# Five-chord autoharp for schools

## Who needs it and why
Music teachers and beginners want to accompany songs without learning fingering. One hand picks a chord and the other strums across all the strings. The instrument lies on a table or a lap.

## What it must play
- Chords: B flat major, C seventh, F major, G seventh and C major, each from one press
- Every note of those chords from C4 to C6, with some bass notes below them down to G2
- Tuned to A4 = 440 Hz

## Handling
- Pressing a chord: no more than 10 N and 5 mm
- A child's 60 N push on a chord control does no damage
- Outside size: 520 x 280 x 95 mm at most
- Mass: 2.2 kg at most
- On a table, it doesn't tip when 25 N presses down on any tuning point

## Surroundings
- Classrooms and homes, 10 to 30 °C, 30 to 70 % relative humidity

## Must fit
- Loop-end steel strings, plain and wound
- The usual zither tuning wrench
- Our wire music rest: two 3 mm legs, 108 mm apart

## Business
- 3,000 a year
- Factory cost: €75 at most
- Tooling budget: €10,000

## Who makes it
We are a mid-sized maker of school instruments. We have a full wood shop, with steam bending, turning, veneer pressing, CNC routing and spray finishing, and a small metal shop for presswork, wire work, turning and heat treatment. Outside suppliers offer plastics moulding, die casting, extrusions, felt, leather, plating, electronics and standard hardware.

## Design

# From five chords to a box with 23 strings

## What the notes and the hand ask for

**1. Twenty-three strings.** The five chords use eight notes: C, D, E, F, G, A, B flat and B. Two octaves of these, closed by C6, make 17 strings. Six bass strings (G, C, F, G, A, B) reach down to G2. At 8.1 mm pitch they spread over 22 x 8.1 = 178 mm.

**2. Short treble strings, long bass strings.** With equal strings 391 mm long, C6 would need a wire stress of density x (2 x length x frequency)² = 7,850 x 818² = 5.3 GPa, about twice what music wire holds. At 180 mm throughout, the lowest string would fall from 106 N to about 22 N and go slack. So the head bridge turns diagonal at 32.5° after seven strings, and the sounding length falls from 391 to 180 mm. The box follows this line.

**3. The string load.** The hardest pull is on D5: 0.5 mm wire, 273 mm long, 159 N. I rate every string at 178 N, so 23 strings pull 4.1 kN.

## A box that resists 4.1 kN

**4. Hollow frame between two panels.** A solid 25 mm core would weigh about 1.6 kg and the panels 0.6 kg, which uses up the 2.2 kg before any fittings, and leaves no air to sound. The frame is a pin block, a tail block and two rails, 25 mm high. The body is 35 mm thick. With 6 mm feet and 42.5 mm of action above, the height is 83.5 mm; a 50 mm body would break the 95 mm limit.

**5. Plywood panels.** A solid soundboard 240 mm wide would move 2 mm or more across its grain between 30 and 70 % humidity. Birch plywood stays flat and comes in stock thickness: 4 mm above, 6 mm below.

**6. Stress at the sound hole.** The strings pull about 30 mm above the centre of the section there. Direct stress is 1.2 MPa; bending adds 122 N·m x 20 mm / 530,000 mm⁴ = 4.6 MPa, so the soundboard sees about 6 MPa. The rim of the 60 mm hole takes about three times as much. Two spruce braces, 10 x 12 mm, stand 5 mm clear of the rim on either side.

**7. Rails that bear on wood.** The maple rails sit about 12 mm deep in rebates of the blocks, so compression passes through end faces and the glue isn't loaded alone.

## Holding and tuning each string

**8. Plain tuning pins.** Geared machines would suit a guitar, but 23 of them don't suit a €75 instrument. Standard 5 x 41 mm zither pins take the usual wrench. Their fine thread bites in a 4.4 mm hole, with about 17 mm in the pin block. The torque to hold is 178 N x 2.8 mm = 0.5 N·m. The block is cross-laminated beech, so no row of pins lies along one grain. The head pins stand in two rows, because one row at 8.1 mm pitch would leave only 3.7 mm between holes.

**9. Hitch pins in the end face.** Each string turns down over the round back of the tail bridge to a pin in the end of the maple tail block. The pins pull the block up while the bridge presses down above it, so this joint is squeezed, not peeled. A maple cover hides the pins.

**10. Metal under the strings.** Nickel silver rods, 2 mm at the head and 2.5 mm at the tail, lie in bridge grooves and end the sounding length. The strings hold them down. Guide pins of 2 x 10 mm set the spacing at the head.

## One press, one chord

**11. Floating bars, not hinged ones.** A bar hinged at one end would need about 13 mm at its middle to move the string nearest the hinge 2.2 mm; the limit is 5 mm. So each maple bar floats in slots at both ends and goes down whole. It can also tilt, and so follow wound and plain strings whose tops differ by 0.8 mm.

**12. Felts from the chord list.** Each run of unwanted strings gets one felt. A single open string stands in a 9.1 mm gap. At rest the felts clear the strings by 2.2 mm at the bass and 3.0 mm at the treble.

**13. Springs and stops.** Two springs of 0.22 N/mm, squeezed from 17 to 15 mm, lift each bar with 0.9 N against felt under the caps. After 3 mm of travel they push back with 2.2 N. The slot floors stop the bar at 4 mm, which leaves room for felt wear.

**14. One holder for both sides.** It is symmetrical, so the same piece turns round to serve the other side. Moulding it would need a large tool with deep slots; routing 6,000 a year needs none. The tooling budget goes to the button, 15,000 a year, moulded in phenolic.

**15. Three feet.** Three can't rock. The last treble pin lies 35 mm outside the line between two feet and the centre of mass about 65 mm inside it, so tipping takes about 17.7 N x 65 / 35 = 33 N.

## Making it
- **Panels:** routed 1 mm oversize from sheet, with dowel holes.
- **Blocks and rails:** routed with grain along the piece (the pin block from laminated beech); inside corners keep a cutter radius.
- **Bridges, holders, caps, bars, tail cover:** planed strip, then routed and drilled.
- **Braces and rods:** cut from strip and stock wire.
- **Felts, liners, labels:** die-cut from flat sheet.
- **Hitch pins:** headed from wire, hardened, nickel-plated.
- **Springs:** coiled from 0.4 mm wire with closed ends.
- **Bought:** tuning pins, guide pins, button pins, dowels, screws, nails, eyelets, feet and strings.

## Putting it together
1. Set eight dowels in the back. Glue on blocks, rails and braces, then the soundboard. The dowels keep the layers in register in the press.
2. Trim the box flush and drill for the tuning pins.
3. Glue on the bridges by a template, then lacquer.
4. Fit feet, eyelets, hitch pins, guide pins and tuning pins.
5. Lay in the rods, string and tune.
6. Screw on the holders, drop in the springs and lay in the finished chord bars.
7. Screw on the lined caps and the tail cover.

## Check against the brief
- **Chords and notes:** all are strung, and at A4 = 440 Hz none pulls more than 159 N of the rated 178 N; every string outside a chord has felt over it; full damping of the highest strings is to be tested.
- **Press:** travel met, 4 mm at the floor, of 5 mm allowed. Force is estimated at 8 N, 6 N of it on the felts; to be tested.
- **60 N push:** to be tested on the glued button. The bar itself holds: at 70 N it sees about 25 MPa beside its button hole, and maple breaks at about 100.
- **Size:** met, about 465 x 249 x 84 mm over the tail cover and its screw heads, within 520 x 280 x 95 mm.
- **Mass:** estimated at 1.8 kg; to be weighed.
- **Tipping:** estimated at 33 N on the worst tuning pin; to be tested. On the worst corner of the box, just over 20 N is enough.
- **Climate:** to be tested at the brief's limits, for pin grip and free bars.
- **Strings, wrench:** met: loops hook on the hitch pins, wire of 0.55 mm at most enters the 1.5 mm eyes, and the tuning pins have the usual square.
- **Music rest:** the eyelets are 108 mm apart, with 3.2 mm bores for the 3 mm legs. Pressing them into 3.8 mm holes may narrow the bores to 3.0 mm, so the fit is to be tested and tight bores reamed.
- **Cost and tooling:** not costed; both sums, against €75 and €10,000, are due before release. Stock pins, sheet panels, one holder shape, one bar shape and a single plastics mould serve them.

Weak spots, open or accepted:
- The hole rim may see 20 MPa, where birch plywood crushes at about 30. Under lasting load it keeps only about 60 % of that, so doublers must go under the rim; they aren't drawn yet. Then it needs a long test under full pull.
- The highest strings are only just touched at 3 mm; the bar must tilt to press them. The felts there must become about 0.8 mm thicker.
- The box will bow under the strings and take an estimated 0.3 mm off the bass clearance, leaving 1.9 mm. If low strings buzz, their felts must be thinner.
- New strings bed into the maple of the tail bridge and need retuning until they settle.
- Pin grip, expected at 2 to 4 N·m, depends on the drilled hole and must be tested.
- Bars have 0.5 mm of side play, the most I would allow.
- The liners show as a green stripe under the caps.

design.py (build123d, millimetres) builds the pieces and their assembly, and ends with product, the parts list, where each made piece names the folder of its shop programs. Its other words: bodies: what moves as one, the first standing still; joins: how the copies of a body hold; joints: a tree, each at 0 in the pose drawn; holds_by: the pair that keeps a setting, or hand, or load; stops: copies that meet at the end of a range; springs: their two ends; cables: drawn only; order: each copy with the way it comes from, and how far; show: about six seconds of the product at work; comes_out: pulls right out; yearly: how many are made in a year; spec: the ratings, loads, sizes and flows of such a product.

FILE: design.py
"""Five-bar autoharp with 23 strings. x runs from head to tail, y from bass to treble."""
from itertools import groupby
from math import cos, radians, sin, tan

from build123d import *


# Sound box
LENGTH, WIDTH = 448, 248
HEAD_W, TAIL_W = 97, 230
DIAGONAL, TAIL_SLANT = 32.5, 4
HORN_X, BULGE_X = 223, 345
WAIST = (280, 238)  # where the treble edge turns hollow
CORNER_R, BOARD_EDGE_R, BACK_EDGE_R = 3, 1, 2
BACK_T, FRAME_T, BOARD_T = 6, 25, 4  # layers of the 35 mm body
PIN_BLOCK_W, TAIL_BLOCK_W, RAIL_W = 40, 40, 20
REBATE, REBATE_R, TREBLE_RAIL_X = 12, 6, 232  # the rails bear on rebates in the blocks
DOWEL_D, DOWEL_L, DOWEL_HOLE = 6, 30, 6.1  # DIN 68150 dowels keep back, frame and soundboard in register in the press
DOWEL_IN_BACK, DOWEL_IN_BOARD = 3.3, 2  # depths of their blind holes
DOWELS = {"Pin block": [(14, 12), (220, 224)], "Tail block": [(414, 40), (404, 190)],
          "Bass rail": [(75, 10), (375, 10)], "Treble rail": [(290, 224), (370, 224)]}
SOUND_HOLE_D, SOUND_HOLE_X = 60, 290
BRACE_W, BRACE_H, BRACE_OFF, BRACE_IN = 10, 12, 40, 5  # both ends are let into the rails
SEAT_PLAY, SEAT_R = 0.2, 3.5
FOOT_D, FOOT_H, FEET = 14, 6, [(12, 60), (430, 12), (330, 235)]  # 30 N on any tuning pin doesn't tip the harp
EYELET_D, EYELET_L, EYELET_WALL, EYELET_FLANGE = 4, 8, 0.4, 6  # DIN 7340 B tubular rivet
EYELET_XS, EYELET_INSET = (9, 100), 9
EYELET_HOLE = 3.8

# Strings, bass to treble
NOTES = "G C F G A B C D E F G A Bb B C D E F G A Bb B C".split()
CORES = [0.55] * 2 + [0.5] * 3 + [0.45] * 3  # music wire of the eight wound strings, gauges
GAUGES = CORES + [0.55] * 4 + [0.5] * 4 + [0.45] * 2 + [0.4] * 5
# Copper on the two lowest, silvered copper on the next six: diameter, how far short of the tail rod it ends, finish
WINDINGS = [(1.8, 13, "bronze"), (1.5, 6, "bronze")] + [(d, 12, "nickel") for d in (1.1, 1, 0.9, 0.8, 0.75, 0.7)]
STRING_PITCH, STRING_Z, COILS = 8.1, 9.6, 3
STRING_PULL = 178  # rated newtons a string; tuned from G2 to C6 they pull 105 to 160

# Bridges and pins
BRIDGE_W, BRIDGE_H, BRIDGE_FLAT, BRIDGE_HEEL = 16, 8.5, 7, 4
KNEE, BRIDGE_START = (47, 76), 16  # front corner of the head bridge, and y of its bass end
DIAGONAL_L, HEAD_ROD_D, HEAD_ROD_BACK, ROD_OVER = 237, 2, 3, 1
TAIL_BRIDGE_W, TAIL_BRIDGE_TOP, TAIL_BRIDGE_L, TAIL_BRIDGE_R = 17.5, 16, 228, 8  # new strings bed into its round back, then hold their pitch
TAIL_ROD_D, TAIL_ROD_L, TAIL_ROD_BACK = 2.5, 204, 11
LEAN = 12  # tuning and guide pins lean away from the pull
PIN_D, PIN_L, PIN_SQUARE, PIN_TAPER = 5, 41, 3.6, 3  # standard zither pin; its tapered square takes the zither wrench
PIN_PROUD, PIN_DOME, PIN_EYE_D, PIN_EYE_Z = 20, 2, 1.5, 8
PIN_PITCH, PIN_THREAD_L, PIN_PILOT, PIN_HOLE_L = 0.5, 23, 4.4, 23  # the fine thread grips in its undersize hole
PIN_ROWS, HEAD_PINS, HEAD_LEAD, PIN_INSET, PIN_LEAD = (12.5, 22), 7, 5, 19, 6
GUIDE_D, GUIDE_L, GUIDE_SUNK, GUIDE_BACK = 2, 10, 5, 8.5  # an ISO 2338 pin, bought copper-plated
HITCH_D, HITCH_L, HITCH_SUNK, HITCH_HEAD_D, HITCH_HEAD_H = 2.5, 25, 22, 4, 1.2
HITCH_ROWS = (-16.5, -22.5)  # staggered, with 5 diameters of the block or more above them
DRIVE_FIT, TIP = 0.2, 0.4  # a driven pin's interference, and the chamfer of every pin's tip

# Tail cover; heights from the face of the soundboard
COVER_T, COVER_TOP, COVER_BOTTOM, COVER_R = 16, 16.5, -40, 4
LIP_W, LIP_Z, LIP_R, RELIEF_W, RELIEF_Z = 7.5, 10.5, 2, 8, -9
ROOM_L, ROOM_Z, ROOM_R = 192, -27, 9  # a stopped pocket over the hitch pins
COVER_SCREW_IN, COVER_SCREW_Z = 12, -21

# Chord action, head to tail
CHORDS = ["Bb D F", "C E G Bb", "F A C", "G B D F", "C E G"]
ACTION_X, BAR_PITCH, BAR_W, BAR_H = 301, 14.5, 7.5, 13
HOLDER_BASE, HOLDER_TOP, HOLDER_W, HOLDER_H, HOLDER_INSET = 117, 86, 15, 32, 1
PRESS, FELT_FORCE = 3, 6  # travel at which the felts damp all their strings, and the newtons on these; the springs add 2
STROKE = PRESS + 1  # to the floor of the slots, which leaves room for the felt to wear
SLOT_PLAY, END_PLAY, SLOT_IN = 0.5, 1.2, 10
SPRING_D, SPRING_WIRE, SPRING_L, SPRING_FREE, SPRING_COILS, POCKET_D = 5, 0.4, 15, 17, 12, 5.5
HOLDER_SCREW, HOLDER_SCREW_L = (38.5, 10), 50
CAP_H, CAP_R, CAP_BEVEL, CAP_SCREW = 6, 3, 12, (37.5, 4.5)
LINER_T, LINER_HOLE = 1, 3  # the felt lines the whole underside of the cap
PAD_W, PAD_H, PAD_SHORT = 6.5, 6, 1
BUTTON_D, BUTTON_H, BUTTON_RIM, BUTTON_NECK, BUTTON_DISH, STEM_D = 12, 10.5, 1.3, 7.5, 1.5, 6.5
PEG_D, PEG_L, PEG_SUNK, PEG_HOLE, DRAFT = 3, 14, 8, 3.1, 1  # an ISO 2338 pin is glued into button and bar
LABEL_L, LABEL_T, LABEL_Y, NAIL_SPAN = 29, 0.5, 55, 21
NAIL_D, NAIL_L, NAIL_HEAD, NAIL_CLEAR = 1, 6, 2.6, 1.3  # shank and hole
SCREW_D, SCREW_PILOT, SCREW_CLEAR, COVER_SCREW_L = 3, 2.1, 3.2, 30  # DIN 96 wood screw
SMALL_D, SMALL_PILOT, SMALL_CLEAR, SMALL_L = 2, 1.4, 2.2, 16  # DIN 96 wood screw

# Worked out from the sizes above
TOP = FOOT_H + BACK_T + FRAME_T + BOARD_T
MID = TAIL_W / 2
RISE, MITRE = tan(radians(DIAGONAL)), (90 - DIAGONAL) / 2
TAIL_X = LENGTH - TAIL_W * tan(radians(TAIL_SLANT))
SHORT_L = KNEE[1] - BRIDGE_START
SPAN = TAIL_W - 2 * (HOLDER_INSET + SLOT_IN)
BAR_L, BAR_Z = SPAN + BAR_W + SLOT_PLAY - END_PLAY, HOLDER_H - BAR_H
BAR_XS = [(i - 2) * BAR_PITCH for i in range(len(CHORDS))]
STRING_YS = [MID + (i - (len(NOTES) - 1) / 2) * STRING_PITCH for i in range(len(NOTES))]
BRACE_XS, BRACE_L = [SOUND_HOLE_X + s * BRACE_OFF for s in (-1, 1)], TAIL_W - 2 * (RAIL_W - BRACE_IN)
ALL_DOWELS = [place for places in DOWELS.values() for place in places]
LINER_HOLES = [(s * CAP_SCREW[0], CAP_SCREW[1] - HOLDER_W / 2) for s in (-1, 1)]
HITCH_ZS = [HITCH_ROWS[i % 2] for i in range(len(NOTES))]
BASS_RAIL = (PIN_BLOCK_W - REBATE, LENGTH - TAIL_BLOCK_W + REBATE, RAIL_W, -1)
TREBLE_RAIL = (TREBLE_RAIL_X, TAIL_X - TAIL_BLOCK_W + REBATE, TAIL_W - RAIL_W, WIDTH + 1)
BRIDGE_SECTION = [(0, 0), (BRIDGE_W, 0), (BRIDGE_W, BRIDGE_HEEL), (BRIDGE_FLAT, BRIDGE_H), (0, BRIDGE_H)]
TAIL_SECTION = [(-TAIL_BRIDGE_W, 0), (0, 0), (0, BRIDGE_H), (-TAIL_BRIDGE_TOP, BRIDGE_H)]
RAIL_PILOT_L, COVER_PILOT_L, CAP_PILOT_L = HOLDER_SCREW_L - HOLDER_H + 1, COVER_SCREW_L - COVER_T + 1, SMALL_L - CAP_H - LINER_T + 1
BASE = (Align.CENTER, Align.CENTER, Align.MIN)
HANG = (Align.CENTER, Align.CENTER, Align.MAX)


def across(y, y0, inset):
    """x at y on the line that runs inset inside the diagonal through (0, y0)."""
    return (y - y0 + inset / cos(radians(DIAGONAL))) / RISE


def behind_bridge(y, back):
    """x at y on the line that runs back behind the front of the head bridge."""
    return max(KNEE[0] - back, KNEE[0] + across(y, KNEE[1], -back))


def along_tail(y, back):
    """Distance along the tail edge at which the string at y lies back from that edge."""
    return (y + back * sin(radians(TAIL_SLANT))) / cos(radians(TAIL_SLANT))


# Places on the face of the soundboard
FACE = Pos(Z=TOP)
TAIL = Location((LENGTH, 0, 0), (0, 0, TAIL_SLANT))
SHORT_LEG = Location((*KNEE, 0), (0, 0, 90))
LONG_LEG = Location((*KNEE, 0), (0, 0, DIAGONAL))
ROD_SEAT = Pos(0, HEAD_ROD_BACK, STRING_Z - HEAD_ROD_D / 2)
TAIL_SEAT = TAIL * Pos(-TAIL_ROD_BACK, along_tail(MID, TAIL_ROD_BACK) + TAIL_ROD_L / 2, STRING_Z - TAIL_ROD_D / 2)
HOLDERS = [Pos(ACTION_X, HOLDER_INSET), Pos(ACTION_X, TAIL_W - HOLDER_INSET) * Rot(Z=180)]
BARS = [Pos(ACTION_X + x, MID, BAR_Z) for x in BAR_XS]
PINS = [Pos(PIN_ROWS[i % 2], y + HEAD_LEAD) * Rot(Y=-LEAN) for i, y in enumerate(STRING_YS[:HEAD_PINS])]
PINS += [Pos(across(y + PIN_LEAD, HEAD_W, PIN_INSET), y + PIN_LEAD) * Rot(Y=-LEAN) for y in STRING_YS[HEAD_PINS:]]
GUIDES = [Pos(behind_bridge(y, GUIDE_BACK), y, BRIDGE_H) * Rot(Y=-LEAN)
          for y in (y + (GUIDE_D + d) / 2 for y, d in zip(STRING_YS, GAUGES))]
HITCHES = [TAIL * Pos(0, along_tail(y, TAIL_ROD_BACK), z) * Rot(Y=90) for y, z in zip(STRING_YS, HITCH_ZS)]
EYELETS = [Pos(x, HEAD_W + x * RISE - EYELET_INSET / cos(radians(DIAGONAL))) for x in EYELET_XS]
HOLDER_SCREWS = [h * Pos(s * HOLDER_SCREW[0], HOLDER_SCREW[1]) for h in HOLDERS for s in (-1, 1)]
COVER_SCREWS = [Pos(0, y, COVER_SCREW_Z) * Rot(Y=90) for y in (COVER_SCREW_IN, TAIL_W - COVER_SCREW_IN)]


def damped_runs(chord):
    """(middle y, number of strings) of each run of strings outside the chord."""
    runs = groupby(zip(STRING_YS, NOTES), lambda string: string[1] not in chord.split())
    damped = [[y for y, _ in run] for muted, run in runs if muted]
    return [(sum(ys) / len(ys), len(ys)) for ys in damped]


PADS = {n: [(bar, y) for bar, chord in enumerate(CHORDS) for y, count in damped_runs(chord) if count == n] for n in (1, 2, 3, 4)}


def drill(d, depth):
    """A drilled hole with its 118 degree point, from 2 above the face."""
    with BuildPart() as hole:
        with BuildSketch(Plane.XZ):
            Polygon((0, 2), (0, -depth - d / 2 / tan(radians(59))), (d / 2, -depth), (d / 2, 2), align=None)
        revolve(axis=Axis.Z)
    return hole.part


def outline():
    """Plan of the sound box."""
    horn = (HORN_X, HEAD_W + HORN_X * RISE)
    with BuildSketch() as plan:
        with BuildLine():
            Polyline(horn, (0, HEAD_W), (0, 0), (LENGTH, 0), (TAIL_X, TAIL_W))
            bulge = ThreePointArc((TAIL_X, TAIL_W), (BULGE_X, WIDTH), WAIST)
            TangentArc(WAIST, horn, tangent=bulge % 1)
        make_face()
        fillet([v for v in plan.vertices() if v.X < HORN_X + 1], CORNER_R)
    return plan.sketch


def rail_plan(x0, x1, y0, y1):
    """A rail's share of the outline; its corners at y0 are rounded to sit in the rebates."""
    with BuildSketch() as plan:
        with Locations(((x0 + x1) / 2, (y0 + y1) / 2)):
            Rectangle(x1 - x0, abs(y1 - y0))
        fillet(plan.vertices().filter_by_position(Axis.Y, y0 - 1, y0 + 1), REBATE_R)
        add(outline(), mode=Mode.INTERSECT)
    return plan.sketch


def brace_seats(y):
    """Notches for the ends of the braces, in the rail whose inner face lies at y."""
    with BuildSketch(Plane.XY.offset(-BOARD_T)) as seats:
        with Locations(*[(x, y) for x in BRACE_XS]):
            RectangleRounded(BRACE_W + SEAT_PLAY, 2 * (BRACE_IN + SEAT_R), SEAT_R)
    return seats.sketch


def make_back():
    with BuildPart() as back:
        extrude(outline(), BACK_T)
        fillet(back.edges().group_by(Axis.Z)[0], BACK_EDGE_R)
        with Locations(*[(x, y, BACK_T) for x, y in ALL_DOWELS]):
            Hole(DOWEL_HOLE / 2, DOWEL_IN_BACK)
    return back.part


def make_soundboard():
    with BuildPart() as board:
        extrude(outline(), -BOARD_T)
        fillet(board.edges().group_by(Axis.Z)[-1], BOARD_EDGE_R)
        with Locations((SOUND_HOLE_X, MID)):
            Hole(SOUND_HOLE_D / 2)
        with Locations(*[Pos(x, y, -BOARD_T) * Rot(X=180) for x, y in ALL_DOWELS]):
            Hole(DOWEL_HOLE / 2, DOWEL_IN_BOARD)
        for places, d in ((PINS, PIN_PILOT), (EYELETS, EYELET_D), (HOLDER_SCREWS, SCREW_CLEAR)):
            with Locations(*places):
                add(drill(d, 2 * BOARD_T), mode=Mode.SUBTRACT)
    return board.part


def make_pin_block():
    """Laminated, so that no row of pins lies along one grain."""
    end = TREBLE_RAIL_X + REBATE
    inner = HEAD_W - PIN_BLOCK_W / cos(radians(DIAGONAL))
    with BuildPart() as block:
        with BuildSketch(Plane.XY.offset(-BOARD_T)) as plan:
            Polygon((0, 0), (PIN_BLOCK_W, 0), (PIN_BLOCK_W, inner + PIN_BLOCK_W * RISE), (end, inner + end * RISE),
                    (end, WIDTH), (0, WIDTH), align=None)
            fillet(plan.vertices().sort_by_distance((PIN_BLOCK_W, inner, 0))[0], 2 * REBATE_R)
            add(outline(), mode=Mode.INTERSECT)
            add([rail_plan(*BASS_RAIL), rail_plan(*TREBLE_RAIL)], mode=Mode.SUBTRACT)
        extrude(amount=-FRAME_T)
        with Locations(*DOWELS["Pin block"]):
            Hole(DOWEL_HOLE / 2)
        for places, d, depth in ((PINS, PIN_PILOT, PIN_HOLE_L), (EYELETS, EYELET_HOLE, EYELET_L + 1)):
            with Locations(*places):
                add(drill(d, depth), mode=Mode.SUBTRACT)
    return block.part


def make_tail_block():
    with BuildPart() as block:
        with BuildSketch(Plane.XY.offset(-BOARD_T)):
            with Locations(TAIL):
                Rectangle(2 * TAIL_BLOCK_W, 2 * WIDTH)
            add(outline(), mode=Mode.INTERSECT)
            add([rail_plan(*BASS_RAIL), rail_plan(*TREBLE_RAIL)], mode=Mode.SUBTRACT)
        extrude(amount=-FRAME_T)
        with Locations(*DOWELS["Tail block"]):
            Hole(DOWEL_HOLE / 2)
        with Locations(*HITCHES):
            add(drill(HITCH_D - DRIVE_FIT, HITCH_SUNK), mode=Mode.SUBTRACT)
        with Locations(*[TAIL * place for place in COVER_SCREWS]):
            add(drill(SCREW_PILOT, COVER_PILOT_L), mode=Mode.SUBTRACT)
    return block.part


def rail(sizes, dowels, screws):
    with BuildPart() as side:
        with BuildSketch(Plane.XY.offset(-BOARD_T)):
            add(rail_plan(*sizes))
        extrude(amount=-FRAME_T)
        extrude(brace_seats(sizes[2]), -BRACE_H, mode=Mode.SUBTRACT)
        with Locations(*dowels):
            Hole(DOWEL_HOLE / 2)
        with Locations(*screws):
            add(drill(SCREW_PILOT, RAIL_PILOT_L), mode=Mode.SUBTRACT)
    return side.part


def make_bass_rail():
    return rail(BASS_RAIL, DOWELS["Bass rail"], HOLDER_SCREWS[:2])


def make_treble_rail():
    return rail(TREBLE_RAIL, DOWELS["Treble rail"], HOLDER_SCREWS[2:])


def make_brace():
    with BuildPart() as brace:
        Box(BRACE_W, BRACE_L, BRACE_H, align=HANG)
    return brace.part


def make_dowel():
    with BuildPart() as dowel:
        Cylinder(DOWEL_D / 2, DOWEL_L, align=BASE)
        chamfer(dowel.edges().filter_by(GeomType.CIRCLE), TIP)
    return dowel.part


def head_bridge(length, leg, guides):
    """One leg of the head bridge: mitred at x = 0, its front on y = 0."""
    spare = BRIDGE_W * tan(radians(MITRE)) * (1 if length > 0 else -1)
    with BuildPart() as bridge:
        with BuildSketch(Plane.YZ.offset(-spare)):
            Polygon(*BRIDGE_SECTION, align=None)
            with Locations((HEAD_ROD_BACK, STRING_Z - HEAD_ROD_D / 2)):
                Circle(HEAD_ROD_D / 2, mode=Mode.SUBTRACT)
        extrude(amount=length + spare)
        split(bisect_by=Plane((0, 0, 0), z_dir=(BRIDGE_W * length, spare * length, 0)))
        with Locations(*[leg.inverse() * place for place in guides]):
            add(drill(GUIDE_D - DRIVE_FIT, GUIDE_SUNK), mode=Mode.SUBTRACT)
    return bridge.part


def make_short_bridge():
    return head_bridge(-SHORT_L, SHORT_LEG, GUIDES[:HEAD_PINS])


def make_long_bridge():
    return head_bridge(DIAGONAL_L, LONG_LEG, GUIDES[HEAD_PINS:])


def make_tail_bridge():
    with BuildPart() as bridge:
        with BuildSketch(Plane.XZ) as section:
            Polygon(*TAIL_SECTION, align=None)
            fillet(section.vertices().sort_by_distance((0, BRIDGE_H, 0))[0], TAIL_BRIDGE_R)
            with Locations((-TAIL_ROD_BACK, STRING_Z - TAIL_ROD_D / 2)):
                Circle(TAIL_ROD_D / 2, mode=Mode.SUBTRACT)
        extrude(amount=TAIL_BRIDGE_L / 2, both=True)
    return bridge.part


def rod(d, length):
    with BuildPart() as wire:
        Cylinder(d / 2, length, align=BASE)
    return wire.part


def make_short_rod():
    return rod(HEAD_ROD_D, SHORT_L + ROD_OVER)


def make_long_rod():
    return rod(HEAD_ROD_D, DIAGONAL_L + ROD_OVER)


def make_tail_rod():
    return rod(TAIL_ROD_D, TAIL_ROD_L)


def make_tuning_pin():
    with BuildPart() as pin:
        with Locations((0, 0, PIN_PROUD)):
            Cylinder(PIN_D / 2, PIN_L, align=HANG)
        fillet(pin.edges().sort_by(Axis.Z)[-1], PIN_DOME)
        chamfer(pin.edges().sort_by(Axis.Z)[0], TIP)
        with BuildSketch(Plane.XY.offset(PIN_PROUD)):
            Rectangle(PIN_SQUARE, PIN_SQUARE)
        extrude(amount=-PIN_L, taper=-PIN_TAPER, mode=Mode.INTERSECT)
        with Locations(Pos(Z=PIN_EYE_Z) * Rot(X=90)):
            Cylinder(PIN_EYE_D / 2, 2 * PIN_D, mode=Mode.SUBTRACT)
    return pin.part


def make_guide_pin():
    with BuildPart() as pin:
        Cylinder(GUIDE_D / 2, GUIDE_L, align=BASE)
        chamfer(pin.edges().filter_by(GeomType.CIRCLE), TIP)
    return pin.part


def make_hitch_pin():
    with BuildPart() as pin:
        with Locations((0, 0, HITCH_L - HITCH_SUNK)):
            Cylinder(HITCH_D / 2, HITCH_L, align=HANG)
            Cylinder(HITCH_HEAD_D / 2, HITCH_HEAD_H, align=BASE)
        rims = pin.edges().filter_by(GeomType.CIRCLE).sort_by(Axis.Z)
        chamfer([rims[0], rims[-1]], TIP)
    return pin.part


def hitch_room():
    """The pocket in the tail cover that takes the hitch pins and the loops of the strings."""
    with BuildSketch(Plane.YZ) as room:
        with Locations((MID, ROOM_Z / 2)):
            RectangleRounded(ROOM_L, -ROOM_Z, ROOM_R)
    return room.sketch


def make_tail_cover():
    with BuildPart() as cover:
        with BuildSketch(Plane.XZ) as section:
            Polygon((0, COVER_BOTTOM), (COVER_T, COVER_BOTTOM), (COVER_T, COVER_TOP), (-LIP_W, COVER_TOP), (-LIP_W, LIP_Z),
                    (RELIEF_W, LIP_Z), (RELIEF_W, RELIEF_Z), (0, RELIEF_Z), align=None)
            for x, z, r in ((COVER_T, COVER_TOP, COVER_R), (-LIP_W, COVER_TOP, LIP_R), (COVER_T, COVER_BOTTOM, LIP_R)):
                fillet(section.vertices().sort_by_distance((x, z, 0))[0], r)
        extrude(amount=-TAIL_W)
        extrude(hitch_room(), RELIEF_W, mode=Mode.SUBTRACT)
        with Locations(*COVER_SCREWS):
            Hole(SCREW_CLEAR / 2)
    return cover.part


def make_holder():
    """Its outer face lies on y = 0; the slots open toward the strings."""
    with BuildPart() as holder:
        with BuildSketch(Plane.XZ):
            Polygon((-HOLDER_BASE / 2, 0), (HOLDER_BASE / 2, 0), (HOLDER_TOP / 2, HOLDER_H), (-HOLDER_TOP / 2, HOLDER_H), align=None)
        extrude(amount=-HOLDER_W)
        with BuildSketch(Plane.XY.offset(HOLDER_H)):
            with Locations(*[(x, HOLDER_W) for x in BAR_XS]):
                SlotCenterToCenter(2 * (HOLDER_W - SLOT_IN), BAR_W + SLOT_PLAY, rotation=90)
        extrude(amount=-BAR_H - STROKE, mode=Mode.SUBTRACT)
        with Locations(*[(x, SLOT_IN, BAR_Z) for x in BAR_XS]):
            Hole(POCKET_D / 2, SPRING_L)
        with Locations(*[(s * HOLDER_SCREW[0], HOLDER_SCREW[1], HOLDER_H) for s in (-1, 1)]):
            CounterSinkHole(SCREW_CLEAR / 2, SCREW_D, counter_sink_angle=90)
        with Locations(*[(s * CAP_SCREW[0], CAP_SCREW[1], HOLDER_H) for s in (-1, 1)]):
            add(drill(SMALL_PILOT, CAP_PILOT_L), mode=Mode.SUBTRACT)
    return holder.part

def make_cap():
    with BuildPart() as cap:
        with BuildSketch(Plane.YZ) as section:
            Rectangle(HOLDER_W, CAP_H, align=Align.MIN)
            fillet(section.vertices().group_by(Axis.Y)[-1], CAP_R)
        extrude(amount=HOLDER_TOP / 2, both=True)
        for s in (-1, 1):
            split(bisect_by=Plane((s * HOLDER_TOP / 2, 0, 0), z_dir=(-s, 0, -tan(radians(CAP_BEVEL)))))
        with Locations(*[(s * CAP_SCREW[0], CAP_SCREW[1], CAP_H) for s in (-1, 1)]):
            Hole(SMALL_CLEAR / 2)
    return cap.part


def make_liner():
    with BuildPart() as liner:
        Box(HOLDER_TOP, HOLDER_W, LINER_T, align=BASE)
        with Locations(*LINER_HOLES):
            Hole(LINER_HOLE / 2)
    return liner.part


def make_chord_bar():
    with BuildPart() as bar:
        with BuildSketch():
            SlotOverall(BAR_L, BAR_W, rotation=90)
        extrude(amount=BAR_H)
        with Locations((0, 0, BAR_H)):
            add(drill(PEG_HOLE, PEG_SUNK), mode=Mode.SUBTRACT)
        with Locations(*[(0, LABEL_Y + s * NAIL_SPAN / 2, BAR_H) for s in (-1, 1)]):
            add(drill(NAIL_D - DRIVE_FIT, NAIL_L), mode=Mode.SUBTRACT)
    return bar.part


def make_pad(strings):
    """A felt that damps so many neighbouring strings."""
    with BuildPart() as pad:
        Box(PAD_W, strings * STRING_PITCH - PAD_SHORT, PAD_H, align=BASE)
    return pad.part


def make_spring():
    with BuildPart() as spring:
        Cylinder(SPRING_D / 2, SPRING_L, align=BASE)
        Hole(SPRING_D / 2 - SPRING_WIRE)
    return spring.part


def make_button():
    draft, socket = tan(radians(DRAFT)), PEG_L - PEG_SUNK + 0.5
    with BuildPart() as button:
        with BuildSketch(Plane.XZ) as section:
            Polygon((0, socket), (PEG_HOLE / 2, socket), (PEG_HOLE / 2, 0), (STEM_D / 2 - BUTTON_NECK * draft, 0),
                    (STEM_D / 2, BUTTON_NECK), (BUTTON_D / 2, BUTTON_H - BUTTON_RIM),
                    (BUTTON_D / 2 - BUTTON_RIM * draft, BUTTON_H), (0, BUTTON_H - BUTTON_DISH), align=None)
            fillet(section.vertices().sort_by(Axis.Y)[-1], BUTTON_RIM / 2)
        revolve(axis=Axis.Z)
    return button.part


def make_button_pin():
    return rod(PEG_D, PEG_L)


def make_label():
    with BuildPart() as label:
        with BuildSketch():
            SlotOverall(LABEL_L, BAR_W, rotation=90)
            with GridLocations(0, NAIL_SPAN, 1, 2):
                Circle(NAIL_CLEAR / 2, mode=Mode.SUBTRACT)
        extrude(amount=LABEL_T)
    return label.part


def make_round_screw(d, length):
    """DIN 96 slotted round-head wood screw."""
    with BuildPart() as screw:
        Cylinder(d, 0.7 * d, align=BASE)
        fillet(screw.edges().sort_by(Axis.Z)[-1], 0.65 * d)
        with Locations((0, 0, 0.7 * d)):
            Box(2 * d, d / 4, 0.7 * d, mode=Mode.SUBTRACT)
        Cylinder(d / 2, length, align=HANG)
        chamfer(screw.edges().sort_by(Axis.Z)[0], 0.4 * d)
    return screw.part


def make_holder_screw():
    with BuildPart() as screw:
        Cone(SCREW_D / 2, SCREW_D, SCREW_D / 2, align=HANG)
        Cylinder(SCREW_D / 2, HOLDER_SCREW_L, align=HANG)
        chamfer(screw.edges().sort_by(Axis.Z)[0], 0.4 * SCREW_D)
    return screw.part


def make_nail():
    with BuildPart() as nail:
        Cone(NAIL_HEAD / 2, NAIL_HEAD / 4, NAIL_D / 2, align=BASE)
        Cylinder(NAIL_D / 2, NAIL_L, align=HANG)
    return nail.part


def make_eyelet():
    with BuildPart() as eyelet:
        Cylinder(EYELET_FLANGE / 2, 2 * EYELET_WALL, align=BASE)
        fillet(eyelet.edges().sort_by(Axis.Z)[-1], 1.5 * EYELET_WALL)
        Cylinder(EYELET_D / 2, EYELET_L, align=HANG)
        Hole(EYELET_D / 2 - EYELET_WALL)
    return eyelet.part


def make_foot():
    with BuildPart() as foot:
        Cone(0.42 * FOOT_D, FOOT_D / 2, FOOT_H, align=HANG)
    return foot.part


if __name__ == "__main__":
    brace, dowel, foot, eyelet = make_brace(), make_dowel(), make_foot(), make_eyelet()
    tuning_pin, guide_pin, hitch_pin = make_tuning_pin(), make_guide_pin(), make_hitch_pin()
    holder, cap, liner, spring = make_holder(), make_cap(), make_liner(), make_spring()
    bar, button, label, nail = make_chord_bar(), make_button(), make_label(), make_nail()
    holder_screw, button_pin = make_holder_screw(), make_button_pin()
    cap_screw, cover_screw = make_round_screw(SMALL_D, SMALL_L), make_round_screw(SCREW_D, COVER_SCREW_L)
    pads = {n: [FACE * BARS[i] * Pos(0, y - MID, -PAD_H) * make_pad(n) for i, y in PADS[n]] for n in PADS}
    caps = [FACE * place * Pos(Z=HOLDER_H + LINER_T) for place in HOLDERS]
    tops = [FACE * place * Pos(Z=BAR_H) for place in BARS]
    assembly = Compound(children=[
        Pos(Z=FOOT_H) * make_back(),  # Back-1
        *[Pos(x, y, FOOT_H) * foot for x, y in FEET],  # Foot
        *[Pos(x, y, FOOT_H + BACK_T - DOWEL_IN_BACK) * dowel for x, y in ALL_DOWELS],  # Dowel
        FACE * make_pin_block(),  # Pin block-1
        FACE * make_tail_block(),  # Tail block-1
        FACE * make_bass_rail(),  # Bass rail-1
        FACE * make_treble_rail(),  # Treble rail-1
        FACE * make_soundboard(),  # Soundboard-1
        *[Pos(x, MID, TOP - BOARD_T) * brace for x in BRACE_XS],  # Brace
        FACE * SHORT_LEG * make_short_bridge(),  # Short bridge-1
        FACE * LONG_LEG * make_long_bridge(),  # Long bridge-1
        FACE * TAIL * Pos(0, along_tail(MID, TAIL_BRIDGE_W / 2)) * make_tail_bridge(),  # Tail bridge-1
        FACE * SHORT_LEG * ROD_SEAT * Pos(X=ROD_OVER) * Rot(Y=-90) * make_short_rod(),  # Short rod-1
        FACE * LONG_LEG * ROD_SEAT * Pos(X=-ROD_OVER) * Rot(Y=90) * make_long_rod(),  # Long rod-1
        FACE * TAIL_SEAT * Rot(X=90) * make_tail_rod(),  # Tail rod-1
        *[FACE * place * eyelet for place in EYELETS],  # Eyelet
        *[FACE * place * tuning_pin for place in PINS],  # Tuning pin
        *[FACE * place * Pos(Z=-GUIDE_SUNK) * guide_pin for place in GUIDES],  # Guide pin
        *[FACE * place * hitch_pin for place in HITCHES],  # Hitch pin
        FACE * TAIL * make_tail_cover(),  # Tail cover-1
        *[FACE * TAIL * Pos(X=COVER_T) * place * cover_screw for place in COVER_SCREWS],  # Cover screw
        *[FACE * place * holder for place in HOLDERS],  # Holder
        *[FACE * place * Pos(Z=HOLDER_H) * holder_screw for place in HOLDER_SCREWS],  # Holder screw
        *[FACE * place * Pos(0, s * SPAN / 2, -SPRING_L) * spring for place in BARS for s in (-1, 1)],  # Spring
        *[FACE * place * bar for place in BARS],  # Chord bar
        *pads[1],  # Single pad
        *pads[2],  # Double pad
        *pads[3],  # Triple pad
        *pads[4],  # Long pad
        *[place * Pos(Z=-PEG_SUNK) * button_pin for place in tops],  # Button pin
        *[place * button for place in tops],  # Button
        *[place * Pos(Y=LABEL_Y) * label for place in tops],  # Label
        *[place * Pos(0, LABEL_Y + s * NAIL_SPAN / 2, LABEL_T) * nail for place in tops for s in (-1, 1)],  # Label nail
        *[place * cap for place in caps],  # Cap
        *[place * Pos(0, HOLDER_W / 2, -LINER_T) * liner for place in caps],  # Liner
        *[place * Pos(s * CAP_SCREW[0], CAP_SCREW[1], CAP_H) * cap_screw for place in caps for s in (-1, 1)],  # Cap screw
    ])


def at(place, *offset):
    """A point of the product, given on a place on the soundboard."""
    return (FACE * place * Pos(*offset)).position


def string(i):
    """From its loop on the hitch pin over both bridges, past the guide pin and round the tuning pin into its eye."""
    y, z, r = STRING_YS[i], HITCH_ZS[i], GAUGES[i] / 2
    tail = TAIL * Pos(Y=along_tail(y, TAIL_ROD_BACK))
    loop, bend, coil = HITCH_D / 2 + r, TAIL_BRIDGE_R + r, PIN_D / 2 + r
    points = [at(tail, 3 * r, 0, z + 3 * loop)]
    points += [at(tail, 2 * r, loop * sin(radians(a)), z + loop * cos(radians(a))) for a in range(60, 301, 60)]
    points += [at(tail, r, 0, z + 3 * loop)]
    points += [at(tail, bend * cos(radians(a)) - TAIL_BRIDGE_R, 0, bend * sin(radians(a)) + BRIDGE_H - TAIL_BRIDGE_R) for a in (0, 25, 50, 75)]
    free = [at(tail, -TAIL_ROD_BACK, 0, STRING_Z + r), Vector(behind_bridge(y, HEAD_ROD_BACK), y, TOP + STRING_Z + r)]
    turns = [at(PINS[i] * Rot(Z=-90 * k), 0, -coil, PIN_EYE_Z - (COILS - k / 4) * 2.4 * r) for k in range(4 * COILS + 1)]
    guide = Vector(GUIDES[i].position.X, y, TOP + BRIDGE_H + r)
    points += [*free, guide, *turns, at(PINS[i], 0, PIN_D / 2, PIN_EYE_Z)]
    ways = [Vector(-1, 0, 0) if p in free else (b - a).normalized() for a, p, b in zip(points[:1] + points, points, points[1:] + points[-1:])]
    bodies = ["frame"] * (len(points) - 2) + [f"pin {i + 1}"] * 2
    return {"d": GAUGES[i], "finish": "steel", "through": list(zip(bodies, points, ways))}


def winding(i):
    """The wrap of a bass string; only the core bears on the rods."""
    (d, short, finish), y, z = WINDINGS[i], STRING_YS[i], TOP + STRING_Z + GAUGES[i] / 2
    ends = (at(TAIL, -TAIL_ROD_BACK - short, y, 0).X, behind_bridge(y, 0))
    return {"d": d, "finish": finish, "through": [["frame", [x, y, z], [-1, 0, 0]] for x in ends]}


def copies(name, count):
    return [f"{name}-{i + 1}" for i in range(count)]


def made(name, material, finish, **more):
    return {name: {"folder": name.lower().replace(" ", "_"), "material": material, "finish": finish, **more}}


def round_screw(d, length):
    thread = {"male": True, "d": d, "pitch": -0.45 * d, "from": [0, 0, -0.4 * length], "to": [0, 0, -length]}
    return {"bought": f"DIN 96 round-head wood screw {d}x{length}", "material": "steel", "finish": "nickel", "threads": [thread]}


def put(names, way=(0, 0, 1), travel=40):
    return {"put": names, "from": way, "travel": travel}


BLACK = "#242424 paint"
ROD_METAL = "nickel silver"
PAD_NAMES = {1: "Single pad", 2: "Double pad", 3: "Triple pad", 4: "Long pad"}
N, BAR_NOS = len(NOTES), range(1, len(CHORDS) + 1)
FELTS = {b: [f"{PAD_NAMES[n]}-{k + 1}" for n in PADS for k, (i, _) in enumerate(PADS[n]) if i + 1 == b] for b in BAR_NOS}
NAILS = {b: [f"Label nail-{2 * b - 1}", f"Label nail-{2 * b}"] for b in BAR_NOS}
BLOCKS, RAILS = ["Pin block-1", "Tail block-1"], ["Bass rail-1", "Treble rail-1"]
LEGS = ["Short", "Long", "Tail"]
UP_PIN = Plane(PINS[0]).z_dir
DOWN, OUT = (0, 0, -1), Plane(TAIL).x_dir

product = {
    "name": "Five-bar autoharp",
    "yearly": 3000,
    "pieces": {
        **made("Back", "plywood", BLACK), **made("Soundboard", "plywood", BLACK), **made("Brace", "spruce", "spruce"),
        **made("Pin block", "plywood", BLACK),  # cross-laminated beech pin plank
        **made("Tail block", "maple", BLACK), **made("Bass rail", "maple", BLACK), **made("Treble rail", "maple", BLACK),
        **made("Short bridge", "maple", BLACK), **made("Long bridge", "maple", BLACK), **made("Tail bridge", "maple", BLACK),
        **made("Short rod", ROD_METAL, ROD_METAL), **made("Long rod", ROD_METAL, ROD_METAL), **made("Tail rod", ROD_METAL, ROD_METAL),
        **made("Hitch pin", "bolt steel 23MnB4", "nickel"),
        **made("Tail cover", "maple", BLACK), **made("Holder", "maple", BLACK), **made("Cap", "maple", BLACK),
        **made("Liner", "felt", "#2f5d4a felt"), **made("Chord bar", "maple", BLACK), **made("Spring", "spring steel", "steel"),
        **{name: made(name, "felt", "#303234 felt")[name] for name in PAD_NAMES.values()},
        **made("Button", "bakelite", "black plastic"),
        **made("Label", "acetate", "#efeadb plastic"),
        "Tuning pin": {"bought": f"zither pin {PIN_D}x{PIN_L}", "material": "steel", "finish": "nickel", "threads": [
            {"male": True, "d": PIN_D, "pitch": -PIN_PITCH, "from": [0, 0, PIN_PROUD - PIN_L + PIN_THREAD_L], "to": [0, 0, PIN_PROUD - PIN_L]}]},
        "Dowel": {"bought": f"DIN 68150 wooden dowel {DOWEL_D}x{DOWEL_L}", "material": "beech", "finish": "beech"},
        "Guide pin": {"bought": f"ISO2338 {GUIDE_D}x{GUIDE_L}", "material": "steel", "finish": "copper"},
        "Button pin": {"bought": f"ISO2338 {PEG_D}x{PEG_L}"},
        "Holder screw": {"bought": f"WOOD {SCREW_D}x{HOLDER_SCREW_L}"},
        "Cap screw": round_screw(SMALL_D, SMALL_L),
        "Cover screw": round_screw(SCREW_D, COVER_SCREW_L),
        "Label nail": {"bought": f"escutcheon nail {NAIL_D}x{NAIL_L}", "material": "brass", "finish": "brass"},
        "Eyelet": {"bought": f"DIN 7340 B tubular rivet {EYELET_D}x{EYELET_WALL}x{EYELET_L}", "material": "steel", "finish": "blackened steel"},
        "Foot": {"bought": f"FOOT {FOOT_D}x{FOOT_H}"},
    },
    "bodies": {
        "frame": [],
        **{f"bar {b}": [f"Chord bar-{b}", f"Button pin-{b}", f"Button-{b}", f"Label-{b}", *NAILS[b], *FELTS[b]] for b in BAR_NOS},
        **{f"pin {i + 1}": [f"Tuning pin-{i + 1}"] for i in range(N)},
    },
    "joins": [
        *[[wood, panel, "glue"] for wood in BLOCKS + RAILS for panel in ("Back-1", "Soundboard-1")],
        *[[side, block, "glue"] for side in RAILS for block in BLOCKS],
        *[[f"Dowel-{k + 1}", wood, "glue"] for k, member in enumerate(m for m in DOWELS for _ in DOWELS[m])
          for wood in ("Back-1", f"{member}-1", "Soundboard-1")],
        *[[name, wood, "glue"] for name in copies("Brace", 2) for wood in RAILS + ["Soundboard-1"]],
        *[[f"{leg} bridge-1", "Soundboard-1", "glue"] for leg in LEGS],
        *[[f"{leg} rod-1", f"{leg} bridge-1", "rests"] for leg in LEGS],  # the strings clamp them in their grooves
        *[[name, "Back-1", "glue"] for name in copies("Foot", len(FEET))],
        *[[name, "Pin block-1", "press"] for name in copies("Eyelet", 2)],
        *[[name, "Tail block-1", "press"] for name in copies("Hitch pin", N)],
        *[[name, "Short bridge-1" if i < HEAD_PINS else "Long bridge-1", "press"] for i, name in enumerate(copies("Guide pin", N))],
        *[[f"Liner-{k}", f"Cap-{k}", "glue"] for k in (1, 2)],
        *[[name, f"Chord bar-{b}", "press"] for b in BAR_NOS for name in NAILS[b]],
        *[[name, f"Chord bar-{b}", "glue"] for b in BAR_NOS for name in [f"Button pin-{b}", f"Button-{b}", *FELTS[b]]],
        *[[f"Button pin-{b}", f"Button-{b}", "glue"] for b in BAR_NOS],
    ],
    "joints": [
        *[{"name": f"chord {b}", "type": "slide", "on": "frame", "moves": f"bar {b}", "at": at(BARS[b - 1], 0, 0, 0), "axis": DOWN,
           "range": [0, STROKE]} for b in BAR_NOS],
        # The range is the bare pin's; at pitch, a few degrees make a semitone
        *[{"name": f"tune {i + 1}", "type": "screw", "on": "frame", "moves": f"pin {i + 1}", "at": at(PINS[i], 0, 0, 0), "axis": UP_PIN,
           "pitch": PIN_PITCH, "range": [-360 * COILS, 360 * (PIN_L - PIN_PROUD + 1) / PIN_PITCH], "comes_out": True,
           "holds_by": [f"Tuning pin-{i + 1}", "Pin block-1"]} for i in range(N)],
    ],
    # In play the felts stop the bar on the strings, at PRESS; the slot's floor is only its last stop
    "stops": [{"joint": f"chord {b}", "at": end, "between": [f"Chord bar-{b}", stop]}
              for b in BAR_NOS for end, stop in ((0, "Liner-1"), (STROKE, "Holder-1"))],
    "springs": [{"copy": f"Spring-{2 * b - 1 + k}", "from": ["frame", at(BARS[b - 1], 0, y, -SPRING_L)], "to": [f"bar {b}", at(BARS[b - 1], 0, y, 0)]}
                for b in BAR_NOS for k, y in enumerate((-SPAN / 2, SPAN / 2))],
    "cables": [string(i) for i in range(N)] + [winding(i) for i in range(len(WINDINGS))],
    "order": [
        {"put": ["Back-1"]}, put(copies("Dowel", len(ALL_DOWELS))), put(BLOCKS), put(RAILS), put(copies("Brace", 2)),
        put(["Soundboard-1"]),  # the glued box is then trimmed flush, and drilled for the tuning pins
        put(["Short bridge-1", "Tail bridge-1"]), put(["Long bridge-1"]),  # placed by a template on the trimmed edges; then box and bridges are lacquered
        put(copies("Foot", len(FEET)), DOWN), put(copies("Eyelet", 2)), put(copies("Hitch pin", N), OUT),
        put(copies("Guide pin", N), UP_PIN),
        put(copies("Tuning pin", N), UP_PIN),  # screwed in
        put(["Short rod-1", "Tail rod-1"]), put(["Long rod-1"]),  # the strings go on and are tuned after this step
        put(copies("Holder", 2)), put(copies("Holder screw", 4), travel=60), put(copies("Spring", 2 * len(CHORDS))),
        *[step for b in BAR_NOS for step in (
            {"group": f"bar {b}", "steps": [{"put": [f"Chord bar-{b}"]}, put(FELTS[b], DOWN), put([f"Button pin-{b}"]),
                                            put([f"Button-{b}", f"Label-{b}"]), put(NAILS[b])]},
            put([f"@bar {b}"]))],
        *[step for k in (1, 2) for step in (
            {"group": f"cap {k}", "steps": [{"put": [f"Cap-{k}"]}, put([f"Liner-{k}"], DOWN)]}, put([f"@cap {k}"]))],
        put(copies("Cap screw", 4)), put(["Tail cover-1"], OUT), put(copies("Cover screw", 2), OUT),
    ],
    "show": [
        {"move": {"tune 1": 45}, "seconds": 0.4}, {"move": {"tune 1": 0}, "seconds": 0.6},
        *[{"move": {f"chord {b}": down}, "seconds": 0.5} for b in (5, 3, 4, 2, 1) for down in (PRESS, 0)],
    ],
    "spec": {
        "size": [LENGTH + COVER_T, WIDTH, None], "grams": 1800,
        "work": [{"drive": f"chord {b}", "by": "finger", "out": f"chord {b}", "travel": PRESS, "newtons": FELT_FORCE} for b in BAR_NOS],
        "loads": [
            {"on": f"Tuning pin-{N}", "newtons": STRING_PULL, "way": [1, 0, 0], "at": at(PINS[-1], 0, 0, PIN_EYE_Z - 2)},
            {"on": f"Hitch pin-{N}", "newtons": STRING_PULL, "way": [0, 0, 1], "at": at(HITCHES[-1], 0, 0, GAUGES[-1])},
            {"joint": "chord 3", "newtons": 70},
            {"on": "Button-3", "newtons": 30, "way": [1, 0, 0], "at": at(BARS[2], 0, 0, BAR_H + BUTTON_H - BUTTON_RIM)},
            {"on": "Tail cover-1", "newtons": 100, "way": DOWN, "at": at(TAIL, 0, MID, COVER_TOP)},
            # All strings pull at once: on the pin block, on the tail bridge that turns them down, and on the tail block
            {"on": "Pin block-1", "newtons": N * STRING_PULL, "way": [1, 0, 0], "at": at(PINS[N // 2], 0, 0, -BOARD_T)},
            {"on": "Tail bridge-1", "newtons": round(N * STRING_PULL * 2**0.5), "way": [-1, 0, -1], "at": at(TAIL, -TAIL_BRIDGE_R, MID, BRIDGE_H)},
            {"on": "Tail block-1", "newtons": N * STRING_PULL, "way": [0, 0, 1], "at": at(HITCHES[N // 2], 0, 0, 0)},
        ],
    },
}
